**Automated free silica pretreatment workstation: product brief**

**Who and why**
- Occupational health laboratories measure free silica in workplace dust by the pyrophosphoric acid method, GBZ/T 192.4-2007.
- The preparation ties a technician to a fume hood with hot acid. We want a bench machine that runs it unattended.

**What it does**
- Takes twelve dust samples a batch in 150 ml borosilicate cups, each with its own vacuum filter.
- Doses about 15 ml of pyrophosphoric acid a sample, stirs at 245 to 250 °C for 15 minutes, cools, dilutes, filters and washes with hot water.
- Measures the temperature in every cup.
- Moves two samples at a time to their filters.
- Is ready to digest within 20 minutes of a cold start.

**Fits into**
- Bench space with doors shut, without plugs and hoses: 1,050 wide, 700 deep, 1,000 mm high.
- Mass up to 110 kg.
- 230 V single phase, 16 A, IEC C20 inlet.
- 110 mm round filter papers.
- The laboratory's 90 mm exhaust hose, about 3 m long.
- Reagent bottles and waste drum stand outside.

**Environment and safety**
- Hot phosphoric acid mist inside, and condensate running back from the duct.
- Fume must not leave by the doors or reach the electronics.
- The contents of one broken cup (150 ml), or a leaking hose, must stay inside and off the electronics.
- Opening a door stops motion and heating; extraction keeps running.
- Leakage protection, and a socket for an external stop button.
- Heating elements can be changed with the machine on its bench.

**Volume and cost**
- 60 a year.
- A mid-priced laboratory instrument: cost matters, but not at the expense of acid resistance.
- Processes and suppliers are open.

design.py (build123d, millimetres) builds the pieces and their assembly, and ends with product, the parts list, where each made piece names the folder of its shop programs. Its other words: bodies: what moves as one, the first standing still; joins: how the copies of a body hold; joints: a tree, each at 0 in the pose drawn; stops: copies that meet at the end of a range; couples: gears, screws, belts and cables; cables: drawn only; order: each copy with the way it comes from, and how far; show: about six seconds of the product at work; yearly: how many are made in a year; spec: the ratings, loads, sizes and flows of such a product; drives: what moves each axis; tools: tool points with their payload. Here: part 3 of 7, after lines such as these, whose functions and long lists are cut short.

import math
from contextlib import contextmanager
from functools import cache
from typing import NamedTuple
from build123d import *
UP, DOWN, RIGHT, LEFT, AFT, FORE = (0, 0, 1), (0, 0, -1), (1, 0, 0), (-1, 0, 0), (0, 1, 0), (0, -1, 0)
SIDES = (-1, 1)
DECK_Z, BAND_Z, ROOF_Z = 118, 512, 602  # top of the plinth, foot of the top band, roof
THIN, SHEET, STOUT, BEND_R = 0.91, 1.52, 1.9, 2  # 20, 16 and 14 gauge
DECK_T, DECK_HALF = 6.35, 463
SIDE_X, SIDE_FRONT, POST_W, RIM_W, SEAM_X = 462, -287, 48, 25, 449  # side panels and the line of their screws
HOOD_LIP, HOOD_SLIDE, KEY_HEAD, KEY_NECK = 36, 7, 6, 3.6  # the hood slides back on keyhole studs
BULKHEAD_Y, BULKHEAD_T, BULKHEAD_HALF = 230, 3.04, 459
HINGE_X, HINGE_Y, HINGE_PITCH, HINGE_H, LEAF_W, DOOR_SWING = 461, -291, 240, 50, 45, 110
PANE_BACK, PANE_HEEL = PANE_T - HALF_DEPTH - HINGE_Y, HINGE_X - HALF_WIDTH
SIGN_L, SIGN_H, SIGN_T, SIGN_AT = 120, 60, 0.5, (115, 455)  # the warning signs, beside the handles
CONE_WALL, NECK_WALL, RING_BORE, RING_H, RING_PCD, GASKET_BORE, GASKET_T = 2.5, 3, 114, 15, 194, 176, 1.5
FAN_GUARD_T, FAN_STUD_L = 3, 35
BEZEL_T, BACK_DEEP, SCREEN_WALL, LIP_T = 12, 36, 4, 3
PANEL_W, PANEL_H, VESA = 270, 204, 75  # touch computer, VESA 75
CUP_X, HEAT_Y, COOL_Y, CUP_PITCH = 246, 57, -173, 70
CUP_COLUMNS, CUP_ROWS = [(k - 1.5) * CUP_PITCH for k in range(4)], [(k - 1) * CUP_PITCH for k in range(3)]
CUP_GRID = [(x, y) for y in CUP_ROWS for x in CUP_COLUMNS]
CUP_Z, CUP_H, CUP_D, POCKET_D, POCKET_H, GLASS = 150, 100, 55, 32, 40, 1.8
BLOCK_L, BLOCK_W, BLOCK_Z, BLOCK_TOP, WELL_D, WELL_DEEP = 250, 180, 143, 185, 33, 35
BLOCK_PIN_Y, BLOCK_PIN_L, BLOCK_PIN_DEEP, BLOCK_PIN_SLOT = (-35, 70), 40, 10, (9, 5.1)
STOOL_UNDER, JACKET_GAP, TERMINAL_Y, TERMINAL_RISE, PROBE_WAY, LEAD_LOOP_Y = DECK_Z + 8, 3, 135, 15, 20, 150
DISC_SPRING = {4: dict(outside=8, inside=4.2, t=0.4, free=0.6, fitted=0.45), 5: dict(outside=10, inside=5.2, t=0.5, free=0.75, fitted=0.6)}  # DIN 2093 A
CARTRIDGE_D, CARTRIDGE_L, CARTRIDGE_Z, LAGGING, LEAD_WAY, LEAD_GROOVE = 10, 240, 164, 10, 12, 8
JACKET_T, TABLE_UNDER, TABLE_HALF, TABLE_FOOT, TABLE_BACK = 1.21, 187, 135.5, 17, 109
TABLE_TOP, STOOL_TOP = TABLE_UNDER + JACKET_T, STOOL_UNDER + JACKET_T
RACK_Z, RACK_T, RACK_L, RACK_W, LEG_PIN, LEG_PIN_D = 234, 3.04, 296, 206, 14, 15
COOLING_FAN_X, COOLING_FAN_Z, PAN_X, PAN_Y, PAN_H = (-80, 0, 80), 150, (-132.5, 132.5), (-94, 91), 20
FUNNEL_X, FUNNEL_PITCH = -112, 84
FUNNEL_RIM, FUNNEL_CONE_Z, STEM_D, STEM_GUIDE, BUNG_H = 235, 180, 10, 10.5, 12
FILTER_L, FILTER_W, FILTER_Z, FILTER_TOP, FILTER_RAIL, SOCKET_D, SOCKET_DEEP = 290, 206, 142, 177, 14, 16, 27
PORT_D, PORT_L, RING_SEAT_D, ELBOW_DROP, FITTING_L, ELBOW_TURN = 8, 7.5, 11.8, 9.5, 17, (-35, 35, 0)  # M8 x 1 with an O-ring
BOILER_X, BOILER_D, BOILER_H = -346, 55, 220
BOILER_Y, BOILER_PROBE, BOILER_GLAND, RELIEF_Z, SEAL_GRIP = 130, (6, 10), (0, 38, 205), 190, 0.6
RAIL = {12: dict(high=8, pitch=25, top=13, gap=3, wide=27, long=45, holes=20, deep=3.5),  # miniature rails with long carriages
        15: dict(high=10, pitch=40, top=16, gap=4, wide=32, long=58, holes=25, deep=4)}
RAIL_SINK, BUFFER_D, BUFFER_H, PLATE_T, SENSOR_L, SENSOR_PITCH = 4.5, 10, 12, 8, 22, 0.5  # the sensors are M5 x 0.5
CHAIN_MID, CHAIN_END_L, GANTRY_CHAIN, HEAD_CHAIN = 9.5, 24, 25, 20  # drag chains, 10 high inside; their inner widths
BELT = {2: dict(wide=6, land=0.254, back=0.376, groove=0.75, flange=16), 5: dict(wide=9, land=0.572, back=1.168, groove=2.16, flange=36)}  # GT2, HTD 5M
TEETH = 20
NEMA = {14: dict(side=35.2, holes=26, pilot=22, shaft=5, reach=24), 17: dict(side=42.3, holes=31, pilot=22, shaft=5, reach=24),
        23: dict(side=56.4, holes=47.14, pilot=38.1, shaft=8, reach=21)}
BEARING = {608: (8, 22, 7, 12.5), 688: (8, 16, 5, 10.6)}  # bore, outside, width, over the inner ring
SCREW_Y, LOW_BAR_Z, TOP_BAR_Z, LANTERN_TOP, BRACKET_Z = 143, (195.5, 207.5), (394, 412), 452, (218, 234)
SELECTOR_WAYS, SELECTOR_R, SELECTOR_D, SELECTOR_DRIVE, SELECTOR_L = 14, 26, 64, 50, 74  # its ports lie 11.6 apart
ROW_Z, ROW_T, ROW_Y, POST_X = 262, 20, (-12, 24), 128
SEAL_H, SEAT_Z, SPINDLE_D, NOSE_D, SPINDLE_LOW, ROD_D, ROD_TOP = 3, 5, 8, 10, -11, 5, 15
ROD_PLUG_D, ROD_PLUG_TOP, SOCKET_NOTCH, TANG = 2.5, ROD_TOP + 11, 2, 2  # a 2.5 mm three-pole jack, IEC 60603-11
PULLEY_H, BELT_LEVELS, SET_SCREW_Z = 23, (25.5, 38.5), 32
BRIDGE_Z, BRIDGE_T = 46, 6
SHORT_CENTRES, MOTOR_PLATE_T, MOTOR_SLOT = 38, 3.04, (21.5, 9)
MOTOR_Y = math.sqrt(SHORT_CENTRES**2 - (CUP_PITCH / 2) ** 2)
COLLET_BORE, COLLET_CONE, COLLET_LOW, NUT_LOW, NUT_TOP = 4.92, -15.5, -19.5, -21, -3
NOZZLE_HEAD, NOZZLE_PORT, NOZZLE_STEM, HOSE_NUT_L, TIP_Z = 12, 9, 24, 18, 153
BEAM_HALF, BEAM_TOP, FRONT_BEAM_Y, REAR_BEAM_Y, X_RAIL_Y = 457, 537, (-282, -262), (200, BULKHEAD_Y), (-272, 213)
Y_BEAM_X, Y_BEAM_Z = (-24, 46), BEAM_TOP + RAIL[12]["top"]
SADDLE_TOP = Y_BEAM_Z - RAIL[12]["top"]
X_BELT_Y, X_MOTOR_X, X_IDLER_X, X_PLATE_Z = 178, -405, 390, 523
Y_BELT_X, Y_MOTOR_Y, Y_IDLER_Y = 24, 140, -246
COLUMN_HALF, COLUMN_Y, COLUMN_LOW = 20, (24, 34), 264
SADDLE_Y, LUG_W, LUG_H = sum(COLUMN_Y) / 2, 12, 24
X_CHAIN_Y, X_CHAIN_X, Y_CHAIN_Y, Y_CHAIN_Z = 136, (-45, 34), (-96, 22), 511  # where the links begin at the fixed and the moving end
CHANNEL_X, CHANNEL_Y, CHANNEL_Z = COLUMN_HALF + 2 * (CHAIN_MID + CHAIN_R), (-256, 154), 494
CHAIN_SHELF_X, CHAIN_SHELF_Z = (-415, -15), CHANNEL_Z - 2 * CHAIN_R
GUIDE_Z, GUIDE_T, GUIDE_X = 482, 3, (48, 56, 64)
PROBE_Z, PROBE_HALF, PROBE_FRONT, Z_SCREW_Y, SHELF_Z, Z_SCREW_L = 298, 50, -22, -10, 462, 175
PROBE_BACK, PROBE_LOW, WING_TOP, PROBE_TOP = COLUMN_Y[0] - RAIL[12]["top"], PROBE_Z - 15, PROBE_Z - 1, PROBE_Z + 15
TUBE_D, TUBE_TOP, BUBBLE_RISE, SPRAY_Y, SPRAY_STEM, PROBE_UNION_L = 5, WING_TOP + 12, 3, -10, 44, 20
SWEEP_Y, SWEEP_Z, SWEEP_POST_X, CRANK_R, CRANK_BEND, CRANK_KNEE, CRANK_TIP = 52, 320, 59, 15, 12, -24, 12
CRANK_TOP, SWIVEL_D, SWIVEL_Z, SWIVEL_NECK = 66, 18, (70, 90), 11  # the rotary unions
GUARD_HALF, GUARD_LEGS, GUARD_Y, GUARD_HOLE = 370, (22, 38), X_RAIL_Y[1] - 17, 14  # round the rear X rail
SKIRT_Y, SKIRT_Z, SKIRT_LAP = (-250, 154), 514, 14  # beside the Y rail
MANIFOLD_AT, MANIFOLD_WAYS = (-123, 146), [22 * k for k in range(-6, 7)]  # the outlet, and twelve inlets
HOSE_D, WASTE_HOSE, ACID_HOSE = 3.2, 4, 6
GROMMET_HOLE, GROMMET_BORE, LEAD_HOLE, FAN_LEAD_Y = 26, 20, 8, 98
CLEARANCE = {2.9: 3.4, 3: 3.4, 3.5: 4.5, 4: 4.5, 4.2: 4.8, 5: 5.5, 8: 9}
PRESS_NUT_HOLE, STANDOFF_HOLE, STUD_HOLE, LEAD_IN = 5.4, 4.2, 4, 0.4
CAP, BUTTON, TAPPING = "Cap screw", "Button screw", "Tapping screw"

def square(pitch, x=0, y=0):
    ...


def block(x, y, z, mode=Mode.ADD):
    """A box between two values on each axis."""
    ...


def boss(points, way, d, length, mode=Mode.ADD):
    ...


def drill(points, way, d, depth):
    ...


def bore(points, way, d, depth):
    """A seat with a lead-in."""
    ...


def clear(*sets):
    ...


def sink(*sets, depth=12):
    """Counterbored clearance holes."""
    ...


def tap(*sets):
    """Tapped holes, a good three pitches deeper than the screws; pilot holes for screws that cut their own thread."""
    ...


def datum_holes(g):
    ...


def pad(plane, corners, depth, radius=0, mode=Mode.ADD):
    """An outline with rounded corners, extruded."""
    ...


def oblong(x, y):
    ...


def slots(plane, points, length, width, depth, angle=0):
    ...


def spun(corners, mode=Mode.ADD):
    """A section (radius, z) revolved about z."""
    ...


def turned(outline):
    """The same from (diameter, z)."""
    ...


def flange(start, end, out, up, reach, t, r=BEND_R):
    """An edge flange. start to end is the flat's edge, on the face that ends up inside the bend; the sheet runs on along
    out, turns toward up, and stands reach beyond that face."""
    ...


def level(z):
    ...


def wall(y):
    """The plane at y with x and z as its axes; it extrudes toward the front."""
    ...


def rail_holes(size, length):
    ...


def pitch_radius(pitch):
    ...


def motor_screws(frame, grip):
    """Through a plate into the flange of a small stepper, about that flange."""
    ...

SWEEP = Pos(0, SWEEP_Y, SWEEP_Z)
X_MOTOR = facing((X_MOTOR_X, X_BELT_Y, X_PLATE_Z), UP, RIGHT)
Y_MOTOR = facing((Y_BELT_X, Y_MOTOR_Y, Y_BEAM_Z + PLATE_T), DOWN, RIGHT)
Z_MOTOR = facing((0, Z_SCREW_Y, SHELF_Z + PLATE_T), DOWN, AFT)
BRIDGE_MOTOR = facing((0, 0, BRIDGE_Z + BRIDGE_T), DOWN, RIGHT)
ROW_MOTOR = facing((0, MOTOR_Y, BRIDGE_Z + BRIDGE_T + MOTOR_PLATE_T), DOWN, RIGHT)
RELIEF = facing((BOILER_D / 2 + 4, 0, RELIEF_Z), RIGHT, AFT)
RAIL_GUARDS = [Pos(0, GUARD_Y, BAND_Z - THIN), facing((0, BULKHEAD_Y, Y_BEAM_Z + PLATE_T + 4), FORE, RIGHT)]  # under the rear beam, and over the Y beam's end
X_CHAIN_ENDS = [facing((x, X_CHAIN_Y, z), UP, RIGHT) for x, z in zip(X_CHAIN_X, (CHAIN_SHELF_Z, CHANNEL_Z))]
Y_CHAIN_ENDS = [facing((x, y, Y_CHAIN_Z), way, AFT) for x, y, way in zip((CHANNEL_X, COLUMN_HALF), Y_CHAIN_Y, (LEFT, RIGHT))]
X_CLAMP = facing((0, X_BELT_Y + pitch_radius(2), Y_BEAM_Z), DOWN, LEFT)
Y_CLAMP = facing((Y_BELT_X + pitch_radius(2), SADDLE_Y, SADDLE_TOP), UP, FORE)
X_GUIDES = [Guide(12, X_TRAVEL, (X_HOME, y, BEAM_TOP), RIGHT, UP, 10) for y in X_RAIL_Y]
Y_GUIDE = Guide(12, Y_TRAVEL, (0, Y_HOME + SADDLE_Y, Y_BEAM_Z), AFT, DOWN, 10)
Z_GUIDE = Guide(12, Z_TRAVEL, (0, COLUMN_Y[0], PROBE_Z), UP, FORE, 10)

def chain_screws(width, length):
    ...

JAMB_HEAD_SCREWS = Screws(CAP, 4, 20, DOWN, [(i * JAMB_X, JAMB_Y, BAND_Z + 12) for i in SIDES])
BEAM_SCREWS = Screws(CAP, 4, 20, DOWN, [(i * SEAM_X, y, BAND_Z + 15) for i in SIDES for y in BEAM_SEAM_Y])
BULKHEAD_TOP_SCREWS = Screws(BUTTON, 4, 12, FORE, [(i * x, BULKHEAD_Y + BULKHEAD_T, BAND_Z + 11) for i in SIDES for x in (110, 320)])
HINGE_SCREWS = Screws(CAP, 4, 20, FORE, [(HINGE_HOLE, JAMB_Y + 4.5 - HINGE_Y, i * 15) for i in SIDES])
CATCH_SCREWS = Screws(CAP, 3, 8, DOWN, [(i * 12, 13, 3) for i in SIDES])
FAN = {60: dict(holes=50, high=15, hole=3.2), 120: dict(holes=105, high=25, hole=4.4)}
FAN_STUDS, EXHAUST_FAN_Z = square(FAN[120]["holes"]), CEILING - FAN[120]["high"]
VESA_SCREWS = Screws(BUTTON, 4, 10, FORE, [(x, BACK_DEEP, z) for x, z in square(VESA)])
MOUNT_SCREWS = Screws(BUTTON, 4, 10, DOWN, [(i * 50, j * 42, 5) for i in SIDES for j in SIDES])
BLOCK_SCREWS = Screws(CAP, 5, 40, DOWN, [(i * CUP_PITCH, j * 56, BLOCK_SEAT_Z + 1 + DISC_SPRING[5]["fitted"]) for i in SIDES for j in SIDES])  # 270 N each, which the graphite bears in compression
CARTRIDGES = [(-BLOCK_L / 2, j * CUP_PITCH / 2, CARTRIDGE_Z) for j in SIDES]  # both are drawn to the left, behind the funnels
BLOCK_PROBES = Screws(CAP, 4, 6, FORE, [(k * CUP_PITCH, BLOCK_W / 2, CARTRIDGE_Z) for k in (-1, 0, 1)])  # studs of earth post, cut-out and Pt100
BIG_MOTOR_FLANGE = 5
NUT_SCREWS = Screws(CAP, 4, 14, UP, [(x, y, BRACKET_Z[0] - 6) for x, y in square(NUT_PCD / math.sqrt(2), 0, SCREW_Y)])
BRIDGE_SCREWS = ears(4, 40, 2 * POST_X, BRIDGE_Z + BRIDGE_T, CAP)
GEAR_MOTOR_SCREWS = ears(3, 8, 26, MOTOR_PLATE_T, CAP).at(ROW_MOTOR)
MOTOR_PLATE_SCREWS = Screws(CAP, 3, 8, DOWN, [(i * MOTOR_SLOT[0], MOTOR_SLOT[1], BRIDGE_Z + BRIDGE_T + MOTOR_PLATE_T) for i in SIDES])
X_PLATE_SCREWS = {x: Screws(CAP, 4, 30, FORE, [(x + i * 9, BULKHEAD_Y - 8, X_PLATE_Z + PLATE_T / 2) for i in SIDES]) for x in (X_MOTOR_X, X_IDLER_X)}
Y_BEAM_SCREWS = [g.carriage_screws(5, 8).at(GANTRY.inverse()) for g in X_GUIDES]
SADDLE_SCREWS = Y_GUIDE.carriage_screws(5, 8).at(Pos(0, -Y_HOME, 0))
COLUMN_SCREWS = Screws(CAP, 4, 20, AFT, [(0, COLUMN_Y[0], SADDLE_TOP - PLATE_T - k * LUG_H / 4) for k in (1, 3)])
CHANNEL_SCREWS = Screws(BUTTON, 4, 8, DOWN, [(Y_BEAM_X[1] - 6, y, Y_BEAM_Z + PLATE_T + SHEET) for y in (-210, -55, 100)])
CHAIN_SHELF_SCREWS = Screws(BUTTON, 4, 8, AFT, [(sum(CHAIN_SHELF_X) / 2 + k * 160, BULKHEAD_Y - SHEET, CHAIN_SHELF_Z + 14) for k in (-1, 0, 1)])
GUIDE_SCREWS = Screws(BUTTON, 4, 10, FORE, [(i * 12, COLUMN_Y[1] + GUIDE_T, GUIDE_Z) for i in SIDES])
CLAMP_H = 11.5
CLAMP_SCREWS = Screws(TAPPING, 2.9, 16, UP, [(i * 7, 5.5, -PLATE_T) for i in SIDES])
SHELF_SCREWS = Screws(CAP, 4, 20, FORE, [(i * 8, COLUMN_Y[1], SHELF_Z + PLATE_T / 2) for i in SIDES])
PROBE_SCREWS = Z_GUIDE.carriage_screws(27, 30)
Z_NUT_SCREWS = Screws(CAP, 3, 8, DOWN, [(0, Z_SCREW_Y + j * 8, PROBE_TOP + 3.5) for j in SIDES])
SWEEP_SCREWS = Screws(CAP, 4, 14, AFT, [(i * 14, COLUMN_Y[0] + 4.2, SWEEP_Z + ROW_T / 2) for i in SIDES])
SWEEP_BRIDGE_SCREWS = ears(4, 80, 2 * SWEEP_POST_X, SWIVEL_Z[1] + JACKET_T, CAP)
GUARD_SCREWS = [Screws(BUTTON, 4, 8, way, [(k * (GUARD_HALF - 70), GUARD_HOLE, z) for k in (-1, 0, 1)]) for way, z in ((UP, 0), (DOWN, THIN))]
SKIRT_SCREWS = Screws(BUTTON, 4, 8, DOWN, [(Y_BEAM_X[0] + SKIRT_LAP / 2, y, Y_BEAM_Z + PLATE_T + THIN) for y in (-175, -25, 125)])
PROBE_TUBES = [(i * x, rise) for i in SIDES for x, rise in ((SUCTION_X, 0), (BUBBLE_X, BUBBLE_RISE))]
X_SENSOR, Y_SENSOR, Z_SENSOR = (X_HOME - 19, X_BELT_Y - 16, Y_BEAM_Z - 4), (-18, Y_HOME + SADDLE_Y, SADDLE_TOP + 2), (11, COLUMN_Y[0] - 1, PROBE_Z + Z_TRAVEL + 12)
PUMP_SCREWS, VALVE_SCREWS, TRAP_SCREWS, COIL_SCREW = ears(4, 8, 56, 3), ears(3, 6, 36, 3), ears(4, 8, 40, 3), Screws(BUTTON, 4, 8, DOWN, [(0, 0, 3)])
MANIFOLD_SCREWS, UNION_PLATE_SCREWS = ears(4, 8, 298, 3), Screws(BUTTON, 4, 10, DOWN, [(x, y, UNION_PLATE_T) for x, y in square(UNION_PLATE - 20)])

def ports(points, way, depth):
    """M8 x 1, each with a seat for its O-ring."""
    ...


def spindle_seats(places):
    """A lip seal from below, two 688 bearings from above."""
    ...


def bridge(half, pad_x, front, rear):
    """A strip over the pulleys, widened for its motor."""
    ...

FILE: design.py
def make_row_bridge():
    with BuildPart() as strip:
        add(bridge(POST_X + 7, 28, ROW_Y[0] + 1, 17))
        pad(level(BRIDGE_Z), oblong((-16.5, 16.5), (-5, 30)), BRIDGE_T, 5, Mode.SUBTRACT)  # the motor's pulley goes in here
        drill([(x, 0, BRIDGE_Z) for x in CUP_COLUMNS], UP, 10, BRIDGE_T)  # M10 x 1 for the slip rings
        clear(BRIDGE_SCREWS)
        tap(MOTOR_PLATE_SCREWS)
    return strip.part


def make_motor_plate():
    """Pushed forward, it slackens both short belts by 6 mm, so that they pass the flanges; drawn back, it tightens them."""
    under = level(BRIDGE_Z + BRIDGE_T)
    with BuildPart() as plate:
        pad(under, oblong((-27, 27), (MOTOR_Y - 17, MOTOR_Y + 17)), MOTOR_PLATE_T, 3)
        drill([ROW_MOTOR.position], DOWN, 16.3, MOTOR_PLATE_T)
        slots(under, [(i * MOTOR_SLOT[0], MOTOR_Y) for i in SIDES], 20, CLEARANCE[3], MOTOR_PLATE_T, 90)
        clear(GEAR_MOTOR_SCREWS)
    return plate.part


# Turned outlines as (diameter, z), each from the end that it is turned from
SPINDLE_TOP, SPINDLE_BORE, CROSS_HOLE = ROW_T + PULLEY_H, ROD_D + 0.1, 3.1
SPINDLE_SHANK = [(SPINDLE_D - 0.8, SPINDLE_TOP), (SPINDLE_D, SPINDLE_TOP - 0.4), (SPINDLE_D, SEAT_Z), (NOSE_D - 0.8, SEAT_Z), (NOSE_D, SEAT_Z - 0.4)]
SPINDLE_NOSE = [(NOSE_D - 1.4, SPINDLE_LOW), (NOSE_D, SPINDLE_LOW + 0.7)]
SPACER_D, SPACER_BORE, SPACER_H = 10.5, SPINDLE_D + 0.1, ROW_T - SEAT_Z - 2 * BEARING[688][2]
COLLET_TAPER = [(6.3, COLLET_LOW), (8.5, COLLET_CONE)]
NUT_D, NUT_BORE = 14, 5.5
NUT_END = [(NUT_D - 2, NUT_LOW), (NUT_D, NUT_LOW + 1)]
NOZZLE_D, NOZZLE_THREAD, NOZZLE_NECK, JET_D, JET_L, NOZZLE_BORE = 12, (-9.25, -2), 4.5, 1.5, 4, 2.2
NOZZLE_FLATS, NOZZLE_COLLAR = 10, 5
NOZZLE_TIP = [(2.8, -NOZZLE_STEM), (NOZZLE_NECK, 3 - NOZZLE_STEM), (NOZZLE_NECK, NOZZLE_THREAD[0] - 0.75), (6, NOZZLE_THREAD[0])]


def make_spindle():
    """Hollow, for a stirring rod or an outlet crank; the nose is M10 x 1 and the seal runs above the thread.
    The pulley's set screw passes its wall as a driving pin, and locks the rod's socket or the crank."""
    with BuildPart() as spindle:
        turned([(SPINDLE_BORE, SPINDLE_TOP), *SPINDLE_SHANK, *SPINDLE_NOSE[::-1], (SPINDLE_BORE, SPINDLE_LOW)])
        drill([(0, 0, SET_SCREW_Z)], FORE, CROSS_HOLE, SPINDLE_D)
    return spindle.part


def make_bearing_spacer():
    with BuildPart() as spacer:
        turned(oblong((SPACER_BORE, SPACER_D), (0, SPACER_H)))
    return spacer.part

def make_collet():
    """A ferrule, tight on its rod; the nut's cone draws it against the spindle's nose."""
    with BuildPart() as collet:
        turned([(COLLET_BORE, COLLET_LOW), *COLLET_TAPER, (COLLET_TAPER[1][0], SPINDLE_LOW), (COLLET_BORE, SPINDLE_LOW)])
    return collet.part


def make_collet_nut():
    """Knurled, and tightened by hand."""
    with BuildPart() as nut:
        turned([(NUT_BORE, NUT_LOW), *NUT_END, (NUT_D, NUT_TOP), (NOSE_D, NUT_TOP), (NOSE_D, COLLET_CONE), *COLLET_TAPER[::-1], (NUT_BORE, COLLET_LOW)])
    return nut.part


def make_nozzle():
    """M6; its head has a flat-bottomed M6 port for a hose nut and ferrule, and a hexagon to hold against the nut's 0.3 N m."""
    floor = NOZZLE_HEAD - NOZZLE_PORT
    with BuildPart() as nozzle:
        turned([(JET_D, -NOZZLE_STEM), *NOZZLE_TIP, (6, NOZZLE_THREAD[1]), (NOZZLE_NECK, NOZZLE_THREAD[1]), (NOZZLE_NECK, 0), (NOZZLE_D, 0), (NOZZLE_D, NOZZLE_HEAD),
                (6, NOZZLE_HEAD), (6, floor), (NOZZLE_BORE, floor), (NOZZLE_BORE, JET_L - NOZZLE_STEM), (JET_D, JET_L - NOZZLE_STEM - 0.2)])
        with BuildSketch(level(NOZZLE_COLLAR)):
            Circle(NOZZLE_D)
            RegularPolygon(NOZZLE_FLATS / 2, 6, major_radius=False, mode=Mode.SUBTRACT)
        extrude(amount=NOZZLE_HEAD, mode=Mode.SUBTRACT)
    return nozzle.part


# ======================================================== Transfer gantry, all

def make_front_beam():
    with BuildPart() as beam:
        block((-BEAM_HALF, BEAM_HALF), FRONT_BEAM_Y, (BAND_Z, BEAM_TOP))
        tap(X_GUIDES[0].screws(), X_GUIDES[0].buffers())
        sink(BEAM_SCREWS, JAMB_HEAD_SCREWS, depth=BEAM_TOP - BAND_Z)
    return beam.part


def make_rear_beam():
    with BuildPart() as beam:
        block((-BEAM_HALF, BEAM_HALF), REAR_BEAM_Y, (BAND_Z, BEAM_TOP))
        tap(BULKHEAD_TOP_SCREWS, GUARD_SCREWS[0].at(RAIL_GUARDS[0]), X_GUIDES[1].screws(), X_GUIDES[1].buffers())
        datum_holes(X_GUIDES[1])
        sink(BEAM_SCREWS, *X_PLATE_SCREWS.values())
    return beam.part


def make_x_motor_plate():
    with BuildPart() as plate:
        pad(level(X_PLATE_Z), oblong((X_MOTOR_X - 22, X_MOTOR_X + 32), (X_BELT_Y - 22, REAR_BEAM_Y[0])), PLATE_T, 2)
        bore([(X_MOTOR_X, X_BELT_Y, X_PLATE_Z)], UP, NEMA[17]["pilot"] + 0.1, PLATE_T)
        drill([(*X_SENSOR[:2], X_PLATE_Z)], UP, 5, PLATE_T)
        clear(motor_screws(17, PLATE_T).at(X_MOTOR))
        tap(X_PLATE_SCREWS[X_MOTOR_X])
    return plate.part


def make_x_idler_plate():
    with BuildPart() as plate:
        pad(level(X_PLATE_Z), oblong((X_IDLER_X - 15, X_IDLER_X + 15), (X_BELT_Y - 10, REAR_BEAM_Y[0])), PLATE_T, 2)
        slots(level(X_PLATE_Z), [(X_IDLER_X, X_BELT_Y)], 14, 5.5, PLATE_T)
        tap(X_PLATE_SCREWS[X_IDLER_X])
    return plate.part


def make_y_beam():
    """Rides on both X rails; the Y rail hangs under it."""
    with BuildPart() as beam:
        pad(level(Y_BEAM_Z), oblong(Y_BEAM_X, (X_RAIL_Y[0] - 14.5, X_RAIL_Y[1] + 14.5)), PLATE_T, 3)
        bore([(Y_BELT_X, Y_MOTOR_Y, Y_BEAM_Z + PLATE_T)], DOWN, NEMA[17]["pilot"] + 0.1, PLATE_T)
        drill([(*Y_SENSOR[:2], Y_BEAM_Z)], UP, 5, PLATE_T)
        slots(level(Y_BEAM_Z), [(Y_BELT_X, Y_IDLER_Y)], 12, 5.5, PLATE_T, 90)
        sink(*Y_BEAM_SCREWS)
        clear(motor_screws(17, PLATE_T).at(Y_MOTOR), CLAMP_SCREWS.at(X_CLAMP))
        tap(Y_GUIDE.screws(), Y_GUIDE.buffers(), CHANNEL_SCREWS, SKIRT_SCREWS)
        datum_holes(Y_GUIDE)
    return beam.part


def make_rail_guard():
    """Two of them box the rear X rail in, but for the slit that the Y beam runs in. The front rail lies in the room air that enters over the doors."""
    heel = THIN + BEND_R
    with BuildPart() as guard:
        block((-GUARD_HALF, GUARD_HALF), (heel, GUARD_LEGS[0]), (0, THIN))
        flange((-GUARD_HALF, heel, THIN), (GUARD_HALF, heel, THIN), FORE, UP, GUARD_LEGS[1] - THIN, THIN)
        clear(GUARD_SCREWS[0])
    return guard.part


def make_beam_skirt():
    """With Y beam and chain channel it makes a hood over the Y rail and its belt, so that no fume is drawn across them."""
    top = Y_BEAM_Z + PLATE_T
    with BuildPart() as skirt:
        block((Y_BEAM_X[0], Y_BEAM_X[0] + SKIRT_LAP), SKIRT_Y, (top, top + THIN))
        flange(*[(Y_BEAM_X[0], y, top) for y in SKIRT_Y], LEFT, DOWN, top - SKIRT_Z, THIN)
        drill([(*Y_SENSOR[:2], top)], UP, 6.5, THIN)
        clear(SKIRT_SCREWS)
    return skirt.part


def make_chain_shelf():
    """The X chain's lower run lies on it."""
    heel = BULKHEAD_Y - SHEET - BEND_R
    with BuildPart() as shelf:
        block(CHAIN_SHELF_X, (X_CHAIN_Y - 18, heel), (CHAIN_SHELF_Z - SHEET, CHAIN_SHELF_Z))
        flange(*[(x, heel, CHAIN_SHELF_Z) for x in CHAIN_SHELF_X], AFT, UP, 22, SHEET)
        clear(CHAIN_SHELF_SCREWS, chain_screws(GANTRY_CHAIN, 8).at(X_CHAIN_ENDS[0]))
    return shelf.part


def make_chain_channel():
    """Hangs on the Y beam. It takes the X chain's moving end, and the Y chain lies in it on its side."""
    top, (front, rear) = Y_BEAM_Z + PLATE_T, CHANNEL_Y
    with BuildPart() as channel:
        block((CHANNEL_X, CHANNEL_X + SHEET), CHANNEL_Y, (CHANNEL_Z + BEND_R, top - BEND_R))
        for z, out in ((CHANNEL_Z + BEND_R, DOWN), (top - BEND_R, UP)):
            flange((CHANNEL_X, front, z), (CHANNEL_X, rear, z), out, LEFT, CHANNEL_X - X_CHAIN_X[1], SHEET)
        block((0, Y_BEAM_X[1] + 2), (Y_MOTOR_Y - 25, rear), (top, top + SHEET), Mode.SUBTRACT)  # the Y motor
        clear(CHANNEL_SCREWS, *[chain_screws(GANTRY_CHAIN, 8).at(end) for end in (X_CHAIN_ENDS[1], Y_CHAIN_ENDS[0])])
    return channel.part


def make_hose_guide():
    """The six hoses to the probe bar are tied to it, and hang from it in loops."""
    half, rear = GUIDE_X[-1] + 6, COLUMN_Y[1] + GUIDE_T
    with BuildPart() as strip:
        pad(wall(rear), oblong((-half, half), (GUIDE_Z - 8, GUIDE_Z + 8)), GUIDE_T, 3)
        drill([(i * x, rear, GUIDE_Z) for i in SIDES for x in GUIDE_X], FORE, 3.5, GUIDE_T)
        clear(GUIDE_SCREWS)
    return strip.part


def make_belt_clamp():
    """Both ends of a 2 mm belt are pushed into its toothed slit, six teeth each."""
    belt = BELT[2]
    with BuildPart() as clamp:
        pad(level(0), oblong((-12, 12), (-4, 10)), CLAMP_H, 2)
        block((-12, 12), (-belt["land"], belt["back"]), (3.5, CLAMP_H), Mode.SUBTRACT)
        drill([(2 * k - 11, -belt["land"] - 0.25, 3.5) for k in range(12)], UP, 1.2, CLAMP_H)
        drill(CLAMP_SCREWS.seats, UP, 2.3, PLATE_T + CLAMP_H)
    return clamp.part


def make_saddle():
    """The column stands in the corner between its underside and its lug."""
    under = SADDLE_TOP - PLATE_T
    with BuildPart() as saddle:
        pad(level(under), oblong((-22, 42), (SADDLE_Y - 17, SADDLE_Y + 17)), PLATE_T, 3)
        block((-LUG_W / 2, LUG_W / 2), (COLUMN_Y[1], COLUMN_Y[1] + LUG_W), (under - LUG_H, under))
        sink(SADDLE_SCREWS)
        tap(COLUMN_SCREWS)
        clear(CLAMP_SCREWS.at(Y_CLAMP))
    return saddle.part


def make_column():
    with BuildPart() as column:
        block((-COLUMN_HALF, COLUMN_HALF), COLUMN_Y, (COLUMN_LOW, SADDLE_TOP - PLATE_T))
        tap(chain_screws(GANTRY_CHAIN, 8).at(Y_CHAIN_ENDS[1]))
        drill(GUIDE_SCREWS.seats, FORE, 4, COLUMN_Y[1])
        datum_holes(Z_GUIDE)
        drill([(x, COLUMN_Y[0], z) for x, y, z in (*Z_GUIDE.screws().seats, *Z_GUIDE.buffers().seats)], AFT, 3, COLUMN_Y[1] - COLUMN_Y[0])
        drill([Z_SENSOR], AFT, 5, SENSOR_L)
        clear(SHELF_SCREWS, COLUMN_SCREWS)
        sink(SWEEP_SCREWS)
    return column.part


def make_z_shelf():
    with BuildPart() as shelf:
        pad(level(SHELF_Z), oblong((-21.5, 21.5), (Z_SCREW_Y - 21.5, COLUMN_Y[0])), PLATE_T, 2)
        bore([(0, Z_SCREW_Y, SHELF_Z + PLATE_T)], DOWN, NEMA[17]["pilot"] + 0.1, PLATE_T)
        clear(motor_screws(17, PLATE_T).at(Z_MOTOR))
        tap(SHELF_SCREWS)
    return shelf.part


def make_probe_bar():
    """Holds a suction tube, a bubble tube and a spray nozzle for each of two cups."""
    with BuildPart() as bar:
        block((-PROBE_HALF, PROBE_HALF), (PROBE_FRONT, PROBE_BACK), (PROBE_LOW, WING_TOP))
        block((-17, 17), (PROBE_FRONT, PROBE_BACK), (PROBE_LOW, PROBE_TOP))
        bore([(0, Z_SCREW_Y, PROBE_TOP)], DOWN, 10.4, PROBE_TOP - PROBE_LOW)
        drill([(i * CUP_PITCH / 2, SPRAY_Y, PROBE_LOW) for i in SIDES], UP, 6, WING_TOP - PROBE_LOW)
        for x, rise in PROBE_TUBES:
            drill([(x, 0, PROBE_LOW)], UP, TUBE_D + 0.1, WING_TOP - PROBE_LOW)
            drill([(x, 0, PROBE_LOW + 7)], AFT, 3, PROBE_BACK)
        sink(PROBE_SCREWS)
        tap(Z_NUT_SCREWS)
    return bar.part


def make_sweep_bar():
    with BuildPart() as bar:
        block((-SWEEP_POST_X - 7, SWEEP_POST_X + 7), (COLUMN_Y[1] - SWEEP_Y, 13), (0, ROW_T))
        spindle_seats([i * FUNNEL_PITCH / 2 for i in SIDES])
        tap(SWEEP_BRIDGE_SCREWS, SWEEP_SCREWS.at(SWEEP.inverse()))
    return bar.part


def make_sweep_bridge():
    with BuildPart() as strip:
        add(bridge(SWEEP_POST_X + 7, 17.5, -17.5, 17.5))
        bore([(0, 0, BRIDGE_Z + BRIDGE_T)], DOWN, NEMA[14]["pilot"] + 0.1, BRIDGE_T)
        drill([(i * FUNNEL_PITCH / 2, 0, BRIDGE_Z) for i in SIDES], UP, LEAD_HOLE, BRIDGE_T)  # the cranks
        clear(SWEEP_BRIDGE_SCREWS, motor_screws(14, BRIDGE_T).at(BRIDGE_MOTOR))
    return strip.part


def make_union_arm():
    """Keeps a rotary union's case from turning. The neck has 0.5 of play in it, and its nut is tightened once the crank has been turned."""
    reach = SWEEP_POST_X - FUNNEL_PITCH / 2
    with BuildPart() as arm:
        pad(level(0), oblong((-SWIVEL_D / 2, reach + 6), (-SWIVEL_D / 2, SWIVEL_D / 2)), JACKET_T, 5)
        drill([(0, 0, 0)], UP, 11, JACKET_T)
        drill([(reach, 0, 0)], UP, CLEARANCE[4], JACKET_T)
    return arm.part


CRANK_ANGLE, CRANK_WALL = 45, 0.6
CRANK_SLANT = (CRANK_R - 2 * CRANK_BEND * (1 - math.cos(math.radians(CRANK_ANGLE)))) / math.sin(math.radians(CRANK_ANGLE))


def make_outlet_crank():
    """A joggled tube that leads the sample from a rotary union round the filter paper; hot water is the last to pass it."""
    with BuildPart() as crank:
        with BuildLine(Plane.XZ):
            run = Line((0, CRANK_TOP), (0, CRANK_KNEE))
            for turn, straight in ((CRANK_ANGLE, CRANK_SLANT), (-CRANK_ANGLE, CRANK_TIP)):
                bend = JernArc(run @ 1, run % 1, CRANK_BEND, turn)
                run = Line(bend @ 1, bend @ 1 + (bend % 1) * straight)
        with BuildSketch(level(CRANK_TOP)):
            Circle(ROD_D / 2)
            Circle(ROD_D / 2 - CRANK_WALL, mode=Mode.SUBTRACT)
        sweep()
    return crank.part


# ======================================================== Bought parts, modelled simply

HEADS = {CAP: {3: (5.5, 3, 2.5), 4: (7, 4, 3), 5: (8.5, 5, 4)}, BUTTON: {3: (5.7, 1.65, 2), 4: (7.6, 2.2, 2.5)}, TAPPING: {2.9: (5.6, 2.4, 2), 3.5: (6.6, 2.6, 2.5), 4.2: (8, 3.1, 3)}}
NUTS = {3: (5.5, 2.4), 4: (7, 3.2), 5: (8, 4.7), 6: (10, 5.2), 8: (13, 6.8)}


def hexagon(z, flats, high, mode=Mode.ADD):
    with BuildSketch(level(z)) as outline:
        RegularPolygon(flats / 2, 6, major_radius=False)
    extrude(outline.sketch, high, mode=mode)


def eared(screws, half_width, lip=6):
    """The base of a unit, with the holes for its two screws."""
    x, y, grip = screws.seats[1]
    block((-x - lip, x + lip), (-half_width, half_width), (0, grip))
    clear(screws)


def make_screw(kind, d, length):
    head, high, key = HEADS[kind][d]
    crown = [(head / 2, 0.9 * high), (0.45 * head, high)] if kind == CAP else [(head / 2, 0.25 * high), (0.3 * head, high)]
    tip = [(0.1 * d, -length), (d / 2, 0.8 * d - length)] if kind == TAPPING else [(0.39 * d, -length), (d / 2, 0.12 * d - length)]
    with BuildPart() as screw:
        spun([(0, -length), *tip, (d / 2, 0), (head / 2, 0), *crown, (0, high)])
        hexagon(0.45 * high, key, high, Mode.SUBTRACT)
    return screw.part


def make_set_screw(d, length):
    with BuildPart() as screw:
        spun([(0, -length), (0.35 * d, -length), (d / 2, 0.15 * d - length), (d / 2, 0), (0, 0)])
        hexagon(-d / 2, d / 2, d, Mode.SUBTRACT)
    return screw.part


def make_nut(d, flats, high):
    with BuildPart() as nut:
        hexagon(0, flats, high)
        drill([(0, 0, 0)], UP, d, high)
    return nut.part


def make_press_nut():
    with BuildPart() as nut:
        spun([(2, -0.9), (PRESS_NUT_HOLE / 2, -0.9), (PRESS_NUT_HOLE / 2, 0), (3.95, 0), (3.95, 2), (2, 2)])
    return nut.part


def make_keyhole_stud():
    grip = -SHEET - 0.2
    with BuildPart() as stud:
        turned([(0, SHEET), (KEY_HEAD + 0.4, SHEET), (KEY_HEAD + 0.4, 0), (KEY_NECK, 0), (KEY_NECK, grip), (KEY_HEAD, grip - 0.3), (KEY_HEAD - 1, grip - 1.5), (0, grip - 1.5)])
    return stud.part


def make_sleeve(outside, inside, low, high):
    """Spacers, inserts, studs, seals, cartridges and lengths of tube."""
    with BuildPart() as sleeve:
        spun([(inside / 2, low), (outside / 2, low), (outside / 2, high), (inside / 2, high)])
    return sleeve.part


def make_disc_spring(size):
    """Drawn at its free height."""
    s = DISC_SPRING[size]
    with BuildPart() as spring:
        turned([(s["outside"], 0), (s["outside"], s["t"]), (s["inside"], s["free"]), (s["inside"], s["free"] - s["t"])])
    return spring.part


def make_dowel_pin(d, length):
    with BuildPart() as pin:
        boss([(0, 0, 0)], UP, d, length)
        chamfer(pin.edges().filter_by(GeomType.CIRCLE), d / 10)
    return pin.part


def make_gland(g):
    with BuildPart() as gland:
        hexagon(0, g["flats"], 4)
        boss([(0, 0, -DECK_T)], UP, g["thread"], DECK_T + g["high"])
        hexagon(7, g["flats"], g["high"] - 10)
        drill([(0, 0, -DECK_T)], UP, g["cable"], DECK_T + g["high"])
    return gland.part


def make_o_ring():
    with BuildPart() as ring:
        Torus((PORT_D + GASKET_T) / 2, GASKET_T / 2)
    return ring.part


def make_inner_ring(size):
    inside, outside, wide, ring = BEARING[size]
    return make_sleeve(ring, inside, 0, wide)


def make_outer_ring(size):
    inside, outside, wide, ring = BEARING[size]
    with BuildPart() as outer:
        race = outside / 2 - 0.2 * (outside - inside) + 0.4
        spun([(ring / 2 + 0.05, 0.3), (race, 0.3), (race, 0), (outside / 2, 0), (outside / 2, wide), (race, wide), (race, wide - 0.3), (ring / 2 + 0.05, wide - 0.3)])
    return outer.part


def rail_section(size, length, play, mode):
    w, h = size / 2 + play, RAIL[size]["high"]
    half = [(w, -play), (w, 0.45 * h), (w - 1, 0.58 * h), (w - 1, 0.68 * h), (w, 0.8 * h), (w, h + play)]
    pad(Plane.YZ.offset(-length / 2), half + [(-y, z) for y, z in half[::-1]], length, mode=mode)


def make_rail(guide):
    high = RAIL[guide.size]["high"]
    with BuildPart() as rail:
        rail_section(guide.size, guide.length, 0, Mode.ADD)
        with Locations(*[(s, 0, high) for s in rail_holes(guide.size, guide.length)]):
            CounterBoreHole(1.75, 3, RAIL_SINK, high)
    return rail.part


def make_carriage(size):
    s = RAIL[size]
    with BuildPart() as carriage:
        block((6.5 - s["long"] / 2, s["long"] / 2 - 6.5), (-s["wide"] / 2, s["wide"] / 2), (s["gap"], s["top"]))
        block((-s["long"] / 2, s["long"] / 2), (0.4 - s["wide"] / 2, s["wide"] / 2 - 0.4), (s["gap"], s["top"] - 0.5))
        rail_section(size, s["long"], 0.1, Mode.SUBTRACT)
        drill([(x, y, s["top"]) for x, y in square(s["holes"])], DOWN, 3, s["deep"])
    return carriage.part


def make_studded(d, high, stud, stud_l, tapped=0):
    """Buffers, feet, rubber mounts and small probes: a round body on z = 0, its stud below."""
    with BuildPart() as part:
        spun([(0, -stud_l), (stud / 2, -stud_l), (stud / 2, 0), (d / 2, 0), (d / 2, high - d / 14), (d / 2 - d / 14, high), (0, high)])
        if tapped:
            drill([(0, 0, high)], DOWN, stud, tapped)
    return part.part


def make_stepper(frame, length):
    s = NEMA[frame]
    holes = [(x, y, 0) for x, y in square(s["holes"])]
    with BuildPart() as case:
        with BuildSketch() as outline:
            Rectangle(s["side"], s["side"])
            chamfer(outline.vertices(), 3 if frame == 23 else 4)
        extrude(amount=-length)
        boss([(0, 0, 0)], UP, s["pilot"], 1.6)
        if frame == 23:
            drill(holes, DOWN, 5.1, BIG_MOTOR_FLANGE)
            for x, y, z in holes:
                block((0.8 * x, 1.3 * x), (0.8 * y, 1.3 * y), (-length, -BIG_MOTOR_FLANGE), Mode.SUBTRACT)
        else:
            drill(holes, DOWN, 3, 4.5)
        drill([(0, 0, 1.6)], DOWN, 8.1 if frame == 23 else s["shaft"] + 0.1, length - 6)
    return case.part


def make_motor_shaft(d, reach, inside):
    """A motor's shaft with its flat."""
    with BuildPart() as shaft:
        boss([(0, 0, -inside)], UP, d, inside + reach)
        block((-d, d), (-d, 0.5 - d / 2), (reach - 15, reach), Mode.SUBTRACT)
    return shaft.part


def make_z_screw():
    with BuildPart() as screw:
        spun([(0, -25), (2.5, -25), (2.5, 2), (4, 2), (4, Z_SCREW_L - 1), (3, Z_SCREW_L), (0, Z_SCREW_L)])
    return screw.part


def make_z_nut():
    with BuildPart() as nut:
        spun([(4.05, -10), (5.1, -10), (5.1, 0), (11, 0), (11, 3.5), (5.1, 3.5), (5.1, 5), (4.05, 5)])
        drill([(0, j * 8, 0) for j in SIDES], UP, 3.5, 3.5)
    return nut.part


def make_lift_screw():
    """Tr12 x 2, bought with its ends turned: a floating journal below; bearing seat, M8 x 1 and drive end above."""
    seat = TOP_BAR_Z[1] - 2 * BEARING[608][2]
    with BuildPart() as screw:
        spun([(0, LOW_BAR_Z[1] - 7), (4, LOW_BAR_Z[1] - 7), (4, LOW_BAR_Z[1] - 1), (5, LOW_BAR_Z[1] - 1), (6, LOW_BAR_Z[1] + 1), (6, seat), (4, seat),
              (4, TOP_BAR_Z[1] + 6), (3, TOP_BAR_Z[1] + 6), (3, LANTERN_TOP - 22), (0, LANTERN_TOP - 22)])
    return screw.part


def make_lift_nut():
    with BuildPart() as nut:
        spun([(6.05, -6), (18.5, -6), (18.5, 0), (9, 0), (9, 16), (6.05, 16)])
        drill([(x, y - SCREW_Y, z - BRACKET_Z[0]) for x, y, z in NUT_SCREWS.seats], UP, 4.5, 6)
    return nut.part


def make_coupling(inside):
    """A slit clamp coupling, 8 mm on the motor's side."""
    with BuildPart() as coupling:
        spun([(inside / 2, -12.5), (10, -12.5), (10, -3), (9, -3), (9, 3), (10, 3), (10, 12.5), (4, 12.5), (4, 0), (inside / 2, 0)] if inside < 8 else
             [(4, -12.5), (10, -12.5), (10, -3), (9, -3), (9, 3), (10, 3), (10, 12.5), (4, 12.5)])
        for i in SIDES:
            block((0, 10), (-0.4, 0.4), (i * 3, i * 12.5), Mode.SUBTRACT)
    return coupling.part


def toothed(pitch, middle):
    """A pulley's ring of teeth between its flanges."""
    belt = BELT[pitch]
    tip, face = pitch_radius(pitch) - belt["land"], belt["wide"] / 2 + pitch / 5 + 0.1
    with BuildSketch(level(middle - face)) as ring:
        Circle(tip)
        with PolarLocations(tip, TEETH):
            Rectangle(2 * belt["groove"], 0.55 * pitch, mode=Mode.SUBTRACT)
    extrude(ring.sketch, 2 * face)
    boss([(0, 0, middle - face - 1), (0, 0, middle + face)], UP, belt["flange"], 1)


PULLEY_SCREW = {2: (3, -8), 5: (4, -12.5)}  # thread and place of the set screw


def make_pulley(pitch, inside):
    with BuildPart() as pulley:
        toothed(pitch, 0)
        spun([(0, -11.5), (8, -11.5), (8, -4), (0, -4)] if pitch == 2 else [(0, -20), (6, -20), (6, -19), (9, -19), (9, -6), (0, -6)])
        drill([(0, 0, -20)], UP, inside, 40)
        drill([(0, 0, PULLEY_SCREW[pitch][1])], FORE, PULLEY_SCREW[pitch][0], 10)
    return pulley.part


def make_twin_pulley(inside):
    """A spindle's has a hub, which bears on the inner ring under it; a motor's runs 1 mm over the bar."""
    with BuildPart() as pulley:
        for z in BELT_LEVELS:
            toothed(2, z)
        if inside == SPINDLE_D:
            boss([(0, 0, ROW_T)], UP, SPACER_D, 2)
        boss([(0, 0, SET_SCREW_Z - 3)], UP, 16, 6)
        drill([(0, 0, ROW_T)], UP, inside, PULLEY_H)
        drill([(0, 0, SET_SCREW_Z)], FORE, 3, 10)
    return pulley.part


def make_idler_wheel(pitch):
    with BuildPart() as wheel:
        toothed(pitch, 0)
        drill([(0, 0, -10)], UP, 5.06 if pitch == 2 else 8.06, 20)
    return wheel.part


def make_idler_stud(pitch, drop, grip):
    """The wheel's middle stands drop above the shoulder."""
    axle, thread, face = (2.5, 2.5, 4.6) if pitch == 2 else (4, 3, 6.7)
    with BuildPart() as stud:
        spun([(0, -drop - grip - 6), (thread, -drop - grip - 6), (thread, -drop), (axle + 2.5, -drop), (axle + 2.5, -face), (axle, -face), (axle, face),
              (axle + 1.5, face), (axle + 1.5, face + 1), (0, face + 1)])
    return stud.part


def make_belt(pitch, centres):
    """Round two like pulleys, the second at x = centres; its teeth are left off."""
    belt, r = BELT[pitch], pitch_radius(pitch)
    with BuildPart() as loop:
        with BuildSketch():
            with Locations((centres / 2, 0)):
                SlotCenterToCenter(centres, 2 * (r + belt["back"]))
                SlotCenterToCenter(centres, 2 * (r - belt["land"]), mode=Mode.SUBTRACT)
        extrude(amount=belt["wide"] / 2, both=True)
    return loop.part


def make_gear_motor():
    with BuildPart() as case:
        spun([(3.05, 2), (8, 2), (8, 0), (16, 0), (16, -26), (14, -26), (14, -61), (5, -61), (5, -62), (0, -62), (0, -20), (3.05, -20)])
        drill([(i * 13, 0, 0) for i in SIDES], DOWN, 3, 6)
    return case.part


def make_slip_ring_case():
    top = BRIDGE_Z + BRIDGE_T
    with BuildPart() as case:
        spun([(2.55, BRIDGE_Z), (5, BRIDGE_Z), (5, top), (6.5, top), (6.5, top + 18), (0, top + 18), (0, top + 14), (2.55, top + 14)])
    return case.part


def make_slip_ring_rotor():
    with BuildPart() as rotor:
        boss([(0, 0, BRIDGE_Z)], UP, ROD_D, BRIDGE_T + 13.9)
        block((-TANG, TANG), (-TANG / 2, TANG / 2), (BRIDGE_Z - TANG, BRIDGE_Z))
    return rotor.part


def make_slip_ring_tail():
    """A rigid socket. Its collar sits on the spindle and the set screw stands in its notch. Its funnel leads the plug in, its end is the rod's
    depth stop, and its slot turns the rotor by the tang, with 0.3 of play each way."""
    socket, top = ROD_PLUG_D + 0.06, BRIDGE_Z - 0.4
    with BuildPart() as tail:
        turned([(socket, ROD_TOP + 1), (socket + 1, ROD_TOP), (ROD_D, ROD_TOP), (ROD_D, SPINDLE_TOP), (SPINDLE_D - 0.5, SPINDLE_TOP), (SPINDLE_D - 0.5, top),
                (0, top), (0, ROD_PLUG_TOP + 0.5), (socket, ROD_PLUG_TOP + 0.5)])
        block((-ROD_D, ROD_D), (-ROD_D, -SOCKET_NOTCH), (SET_SCREW_Z - CROSS_HOLE / 2, SET_SCREW_Z + CROSS_HOLE / 2), Mode.SUBTRACT)
        block((-ROD_D, ROD_D), (-TANG / 2 - 0.3, TANG / 2 + 0.3), (BRIDGE_Z - TANG, top), Mode.SUBTRACT)
    return tail.part


def make_stirring_rod():
    """Glass, with a Pt100 in its boat-shaped tip and a plug on its top."""
    tip = TIP_Z - ROW_Z
    with BuildPart() as rod:
        turned([(0, tip + 3), (ROD_D, tip + 3), (ROD_D, ROD_TOP - 1), (ROD_D - 0.5, ROD_TOP), (ROD_PLUG_D, ROD_TOP),
                (ROD_PLUG_D, ROD_PLUG_TOP - 1), (1, ROD_PLUG_TOP), (0, ROD_PLUG_TOP)])
        pad(wall(1.5), [(-7, tip), (7, tip), (11.5, tip + 9), (-11.5, tip + 9)], 3, 1.5)
    return rod.part


def make_cup():
    """Its pocket stands in a heater well, its ring hangs in the rack."""
    r, pocket, knee, ring = CUP_D / 2, POCKET_D / 2, CUP_Z + POCKET_H, RACK_Z + RACK_T
    with BuildPart() as cup:
        spun([(0, CUP_Z), (pocket - 3, CUP_Z), (pocket, CUP_Z + 3), (pocket, knee), (r, knee + 11), (r, ring), (r + 3.5, ring), (r + 3.5, ring + 3), (r, ring + 4),
              (r, CUP_Z + CUP_H), (r - GLASS, CUP_Z + CUP_H), (r - GLASS, knee + 11.8), (pocket - GLASS, knee + 0.8), (pocket - GLASS, CUP_Z + 3.8),
              (pocket - 3.8, CUP_Z + GLASS), (0, CUP_Z + GLASS)])
    return cup.part


CONE_30 = math.tan(math.radians(30))
FUNNEL_APEX = FUNNEL_CONE_Z - STEM_D / 2 / CONE_30
PAPER_APEX = FUNNEL_APEX + 11


def make_funnel():
    """A 60 degree funnel with two walls; the vacuum acts through the holes in the inner one."""
    def at(rise, z):
        return ((z - FUNNEL_APEX - rise) * CONE_30, z)

    low = FILTER_TOP - SOCKET_DEEP
    with BuildPart() as funnel:
        spun([(3, low), (STEM_D / 2, low), at(0, FUNNEL_CONE_Z), at(0, FUNNEL_RIM), at(11, FUNNEL_RIM), at(11, PAPER_APEX + 3), at(8, PAPER_APEX + 3),
              at(8, FUNNEL_RIM - 3), at(3.2, FUNNEL_RIM - 3), (3, FUNNEL_APEX + 3.2 + 3 / CONE_30)])
        for radius in (10, 18):
            with Locations((0, 0, PAPER_APEX - 1.5 + radius / CONE_30)), PolarLocations(radius, 4, start_angle=4.5 * radius):
                Cylinder(1.2, 3, rotation=(0, -60, 0), mode=Mode.SUBTRACT)
    return funnel.part


def make_filter_paper():
    """A 110 mm circle, folded."""
    high = 55 * math.cos(math.radians(30))
    with BuildPart() as paper:
        spun([(0, PAPER_APEX), (high * CONE_30, PAPER_APEX + high), (high * CONE_30 - 0.4, PAPER_APEX + high), (0, PAPER_APEX + 0.4 / CONE_30)])
    return paper.part


def make_swivel_elbow(hose):
    """Its hexagon is tightened on the O-ring; the outlet turns on it, to wherever its hose goes."""
    with BuildPart() as elbow:
        hexagon(-4, 13, 4)
        boss([(0, 0, 0)], UP, PORT_D, PORT_L)
        boss([(0, 0, 0)], DOWN, hose + 6, ELBOW_DROP + hose / 2 + 3)
        boss([(0, 0, -ELBOW_DROP)], AFT, hose + 4, FITTING_L)
        drill([(0, 0, PORT_L)], DOWN, 4.5, PORT_L + ELBOW_DROP + 2.5)
        drill([(0, 0, -ELBOW_DROP)], AFT, hose, FITTING_L)
    return elbow.part


def make_funnel_valve_block():
    """Twelve valves on one gallery, which is blind but for its outlet."""
    half = MANIFOLD_WAYS[-1] + 11
    with BuildPart() as valves:
        eared(MANIFOLD_SCREWS, 11)
        block((-half, half), (-11, 11), (3, 26))
        boss([(x, 11, 15) for x in MANIFOLD_WAYS[1:]], AFT, 19, 24)
        boss([(x, 0, 26) for x in MANIFOLD_WAYS], UP, 8, 10)
        drill([(x, 0, 36) for x in MANIFOLD_WAYS], DOWN, WASTE_HOSE, 21)
        drill([(6 - half, 0, 15)], RIGHT, 5, 2 * half - 12)
    return valves.part


def make_three_port(hose, drive_d=0):
    """Valves, tee and air pump: two ports above, one below, and a coil or motor in front."""
    with BuildPart() as unit:
        eared(VALVE_SCREWS, 12, 4)
        block((-12, 12), (-12, 12), (3, 22))
        if drive_d:
            boss([(0, 0, 22)], UP, drive_d, 28)
        for places, way in (([(-6, 12, 12), (6, 12, 12)], AFT), ([(0, -12, 12)], FORE)):
            boss(places, way, hose + 4, 9)
            drill(places, way, hose, 9)
    return unit.part

def make_pump_case(hose):
    with BuildPart() as case:
        eared(PUMP_SCREWS, 24, 5)
        block((-21, 21), (-21, 21), (-48, 0))
        boss([(0, 0, 3)], UP, 44, 22)
        boss([(i * 14, 10, 14) for i in SIDES], AFT, hose + 4, 22)
        drill([(i * 14, 32, 14) for i in SIDES], FORE, hose, 8)
        drill([(0, 0, 25)], DOWN, 35, 20)
        drill([(0, 0, 5)], DOWN, 6.1, 30)
    return case.part


def make_pump_rotor():
    with BuildPart() as rotor:
        spun([(0, -24.9), (3, -24.9), (3, 5.1), (15, 5.1), (15, 7), (3, 7), (3, 22), (15, 22), (15, 24), (0, 24)])
        boss([(11 * math.cos(k * math.pi / 3), 11 * math.sin(k * math.pi / 3), 7) for k in range(6)], UP, 9, 15)
    return rotor.part


def make_holding_coil():
    with BuildPart() as coil:
        spun([(2.25, 0), (30, 0), (30, 3), (27, 3), (27, 43), (30, 43), (30, 46), (10, 46), (10, 3), (2.25, 3)])
    return coil.part


def make_trap():
    with BuildPart() as trap:
        eared(TRAP_SCREWS, 11)
        block((-14, 14), (-11, 11), (3, 46))
        boss([(0, -11, 28)], FORE, 44, 100)
        boss([(i * 7, 11, 28) for i in SIDES], AFT, 6, 12)
    return trap.part


def make_boiler():
    """Its terminals lie in a sealed box on its back, with a gland for the cable."""
    r = BOILER_D / 2
    with BuildPart() as boiler:
        pad(level(0), oblong((-33, 33), (-33, 33)), 3, 5)
        spun([(0, 3), (r, 3), (r, BOILER_H - 10), (r - 4, BOILER_H - 3), (r - 12, BOILER_H), (0, BOILER_H)])
        boss([(0, 0, BOILER_H)], UP, 6, 14)
        boss([(r - 1, 0, 25)], RIGHT, 6, 15)
        block((-17, 17), (r - 8, BOILER_GLAND[1] + 12), (BOILER_GLAND[2] - 65, BOILER_GLAND[2] - 18))
        boss([BOILER_GLAND], DOWN, 18, 18)
        boss([RELIEF.position], LEFT, 16, 6)
        ports([RELIEF.position], LEFT, PORT_L + 2)
        drill([(*BOILER_PROBE, BOILER_H)], DOWN, 4, 8)
        drill([(x, y, 0) for x, y in square(52)], UP, CLEARANCE[4], 3)
    return boiler.part


def make_relief_valve():
    with BuildPart() as valve:
        hexagon(0, 14, 5)
        turned([(0, -PORT_L), (PORT_D, -PORT_L), (PORT_D, 0), (13, 0), (13, 24), (8, 24), (8, 2 * FITTING_L), (0, 2 * FITTING_L)])
        drill([(0, 0, 2 * FITTING_L)], DOWN, WASTE_HOSE, 10)
        drill([(0, 0, -PORT_L)], UP, 4, 10)
    return valve.part


def make_spill_pan():
    with BuildPart() as pan:
        pad(level(DECK_Z), oblong(PAN_X, PAN_Y), PAN_H, 12)
        offset(amount=-0.6, openings=pan.faces().sort_by(Axis.Z)[-1])
    return pan.part


def make_vacuum_pump():
    with BuildPart() as pump:
        pad(level(0), oblong((-58, 58), (-50, 50)), 5, 6)
        block((5, 50), (-30, 30), (5, 60))
        boss([(5, 0, 31)], LEFT, 54, 70)
        boss([(50, j * 14, 48) for j in SIDES], RIGHT, 6, 14)
        clear(MOUNT_SCREWS)
    return pump.part


SELECTOR_OUTLETS = [Vector(0, SELECTOR_R, SELECTOR_L).rotate(Axis.Z, 360 * k / SELECTOR_WAYS) for k in range(len(CUP_GRID) + 1)]  # twelve cups and the purge
SELECTOR_INLETS = {ACID_HOSE: (SELECTOR_D / 2 + 16, 13, SELECTOR_L - 12), HOSE_D: (SELECTOR_D / 2 + 12, -2, SELECTOR_L - 12)}


def make_dosing_valve():
    """Flat-bottomed M6 ports for hose nuts in its face. Acid and rinse come in by two compression nuts in its rim, and meet only at the common port."""
    with BuildPart() as valve:
        pad(level(0), oblong((-21, 21), (-21, 21)), SELECTOR_DRIVE, 4)
        boss([(0, 0, SELECTOR_DRIVE)], UP, SELECTOR_D, SELECTOR_L - SELECTOR_DRIVE)
        for (hose, port), flats in zip(SELECTOR_INLETS.items(), (12, 8)):
            boss([port], LEFT, flats - 2, 24)
            with BuildSketch(Plane(port, x_dir=UP, z_dir=LEFT)):
                RegularPolygon(flats / 2, 6, major_radius=False)
            extrude(amount=8)
            drill([port], LEFT, hose, 12)
        drill(SELECTOR_OUTLETS, DOWN, 6, NOZZLE_PORT)
        drill([(i * 14, 0, 0) for i in SIDES], UP, 4, 6)
    return valve.part


def make_pt100_module():
    with BuildPart() as module:
        pad(level(0), oblong((-24, 24), (-21, 21)), 18, 3)
        block((-22, 22), (-14, -4), (18, 26))
        drill([(i * 14, 0, 0) for i in SIDES], UP, 4, 6)
    return module.part


def make_fan(size):
    """Frame, hub and blades in one."""
    high = FAN[size]["high"]
    with BuildPart() as fan:
        pad(level(0), oblong((-size / 2, size / 2), (-size / 2, size / 2)), high, 6)
        drill([(0, 0, 0)], UP, size - 4, high)
        drill([(x, y, 0) for x, y in square(FAN[size]["holes"])], UP, FAN[size]["hole"], high)
        boss([(0, 0, 0)], UP, 0.36 * size, high - 1)
        with Locations((0, 0, 1)):
            Box(size - 2, 4, 2)
            Box(4, size - 2, 2)
        with Locations((0, 0, high / 2 + 0.5)), PolarLocations(0.31 * size, 7):
            Box(0.3 * size, 0.17 * size, 1.2, rotation=(40, 0, 0))
    return fan.part


def make_fan_guard():
    """Rings 6 apart on two crossed spokes."""
    with BuildPart() as guard:
        with BuildSketch():
            for radius in range(60, 10, -8):
                Circle(radius)
                Circle(radius - 2, mode=Mode.SUBTRACT)
            for i in SIDES:
                Rectangle(FAN[120]["holes"] * math.sqrt(2), 4, rotation=i * 45)
            with Locations(*FAN_STUDS):
                Circle(5.5)
                Circle(CLEARANCE[4] / 2, mode=Mode.SUBTRACT)
        extrude(amount=FAN_GUARD_T)
    return guard.part


def make_lagging():
    """Ceramic fibre board, as a tray round the heating block; it is open where the cartridges are drawn."""
    x, y = BLOCK_L / 2, BLOCK_W / 2
    with BuildPart() as tray:
        block((-x - LAGGING, x + LAGGING), (-y - LAGGING, y + LAGGING), (STOOL_TOP, BLOCK_TOP))
        block((-x - LAGGING, x + 0.2), (-y - 0.2, y + 0.2), (BLOCK_Z - 0.2, BLOCK_TOP), Mode.SUBTRACT)
        block((-x - LAGGING, -x), (y, y + LAGGING), (CARTRIDGE_Z - LEAD_WAY / 2, BLOCK_TOP), Mode.SUBTRACT)  # the cartridges' leads
        drill(BLOCK_SCREWS.seats, DOWN, 12.4, BLOCK_SCREWS.length)
        drill([(0, v, DECK_Z) for v in BLOCK_PIN_Y], UP, 6, BLOCK_Z - DECK_Z)
        drill(BLOCK_PROBES.seats, AFT, PROBE_WAY, LAGGING)
    return tray.part


def make_lagging_plug():
    """Shuts the tray's open end and keeps the cartridges in; their leads run aft in its groove, 46 over the deck."""
    x, y = -BLOCK_L / 2, BLOCK_W / 2
    with BuildPart() as filler:
        block((-TABLE_HALF, x - 0.2), (-y, y), (BLOCK_Z - 0.2, TABLE_UNDER))
        chamfer(filler.edges().filter_by(Axis.Y).group_by(Axis.Z)[-1].sort_by(Axis.X)[0], BEND_R)
        block((x - LEAD_GROOVE, x), (CARTRIDGES[0][1] - CARTRIDGE_D / 2, y), (CARTRIDGE_Z - 3, CARTRIDGE_Z + 3), Mode.SUBTRACT)
    return filler.part


def make_fixed_leaf():
    """The outer knuckles and the pin; a recess in the upper knuckle limits the swing."""
    half = HINGE_H / 2
    with BuildPart() as leaf:
        block((0, LEAF_W), (0, SIDE_FRONT - HINGE_Y), (-half, half))
        boss([(0, 0, -half)], UP, 7.4, HINGE_H)
        block((-5, 4.5), (-5, 5), (-12.1, 12.1), Mode.SUBTRACT)
        hinge_sector(250 - 70 - DOOR_SWING, 70 + DOOR_SWING, 3.9, 16.1, Mode.SUBTRACT)
        boss([(0, 0, -half)], UP, 3, HINGE_H)
        tap(HINGE_SCREWS)
    return leaf.part


def hinge_sector(start, angle, radius, top, mode):
    with BuildSketch(Plane(origin=(0, 0, 0), x_dir=(math.cos(math.radians(start)), math.sin(math.radians(start)), 0), z_dir=UP)) as fan:
        with BuildLine():
            arc = CenterArc((0, 0), radius, 0, angle)
            Polyline(arc @ 1, (0, 0), arc @ 0)
        make_face()
    extrude(fan.sketch.moved(Pos(0, 0, 11)), top - 11, dir=UP, mode=mode)


def make_moving_leaf():
    half = HINGE_H / 2
    with BuildPart() as leaf:
        block((4.5, LEAF_W), (PANE_BACK, -1.5), (-half, half))
        block((0, 5), (PANE_BACK, -1.5), (-12, 12))
        boss([(0, 0, -12)], UP, 7.4, 24)
        hinge_sector(180, 70, 3.7, 16, Mode.ADD)
        drill([(0, 0, -half)], UP, 3.08, HINGE_H)
    return leaf.part


def make_catch():
    with BuildPart() as catch:
        block((-16, 16), (8, 18), (0, 3))
        block((-8, 8), (1.2, 18), (0, 14))
        clear(CATCH_SCREWS)
    return catch.part


def make_strike():
    with BuildPart() as strike:
        pad(wall(1.2), oblong((-13, 13), (3, 15)), 1.2, 2)
    return strike.part


def make_door_sign():
    with BuildPart() as sign:
        pad(level(0), oblong((-SIGN_L / 2, SIGN_L / 2), (-SIGN_H / 2, SIGN_H / 2)), SIGN_T, 3)
    return sign.part


def make_touch_computer():
    back = BACK_DEEP - SCREEN_WALL
    with BuildPart() as computer:
        pad(wall(back - 4), oblong((-PANEL_W / 2, PANEL_W / 2), (-PANEL_H / 2, PANEL_H / 2)), back - 4 + BEZEL_T - LIP_T, 6)
        boss([(x, back, z) for x, z in square(VESA)], FORE, 10, 4)
        block((87, 113), (back - 4, back + 2), (-78, -62))
        for z in (-74, -66):
            block((93.5, 106.5), (back - 8, back + 2), (z - 2.5, z + 2.5), Mode.SUBTRACT)
        tap(VESA_SCREWS)
    return computer.part
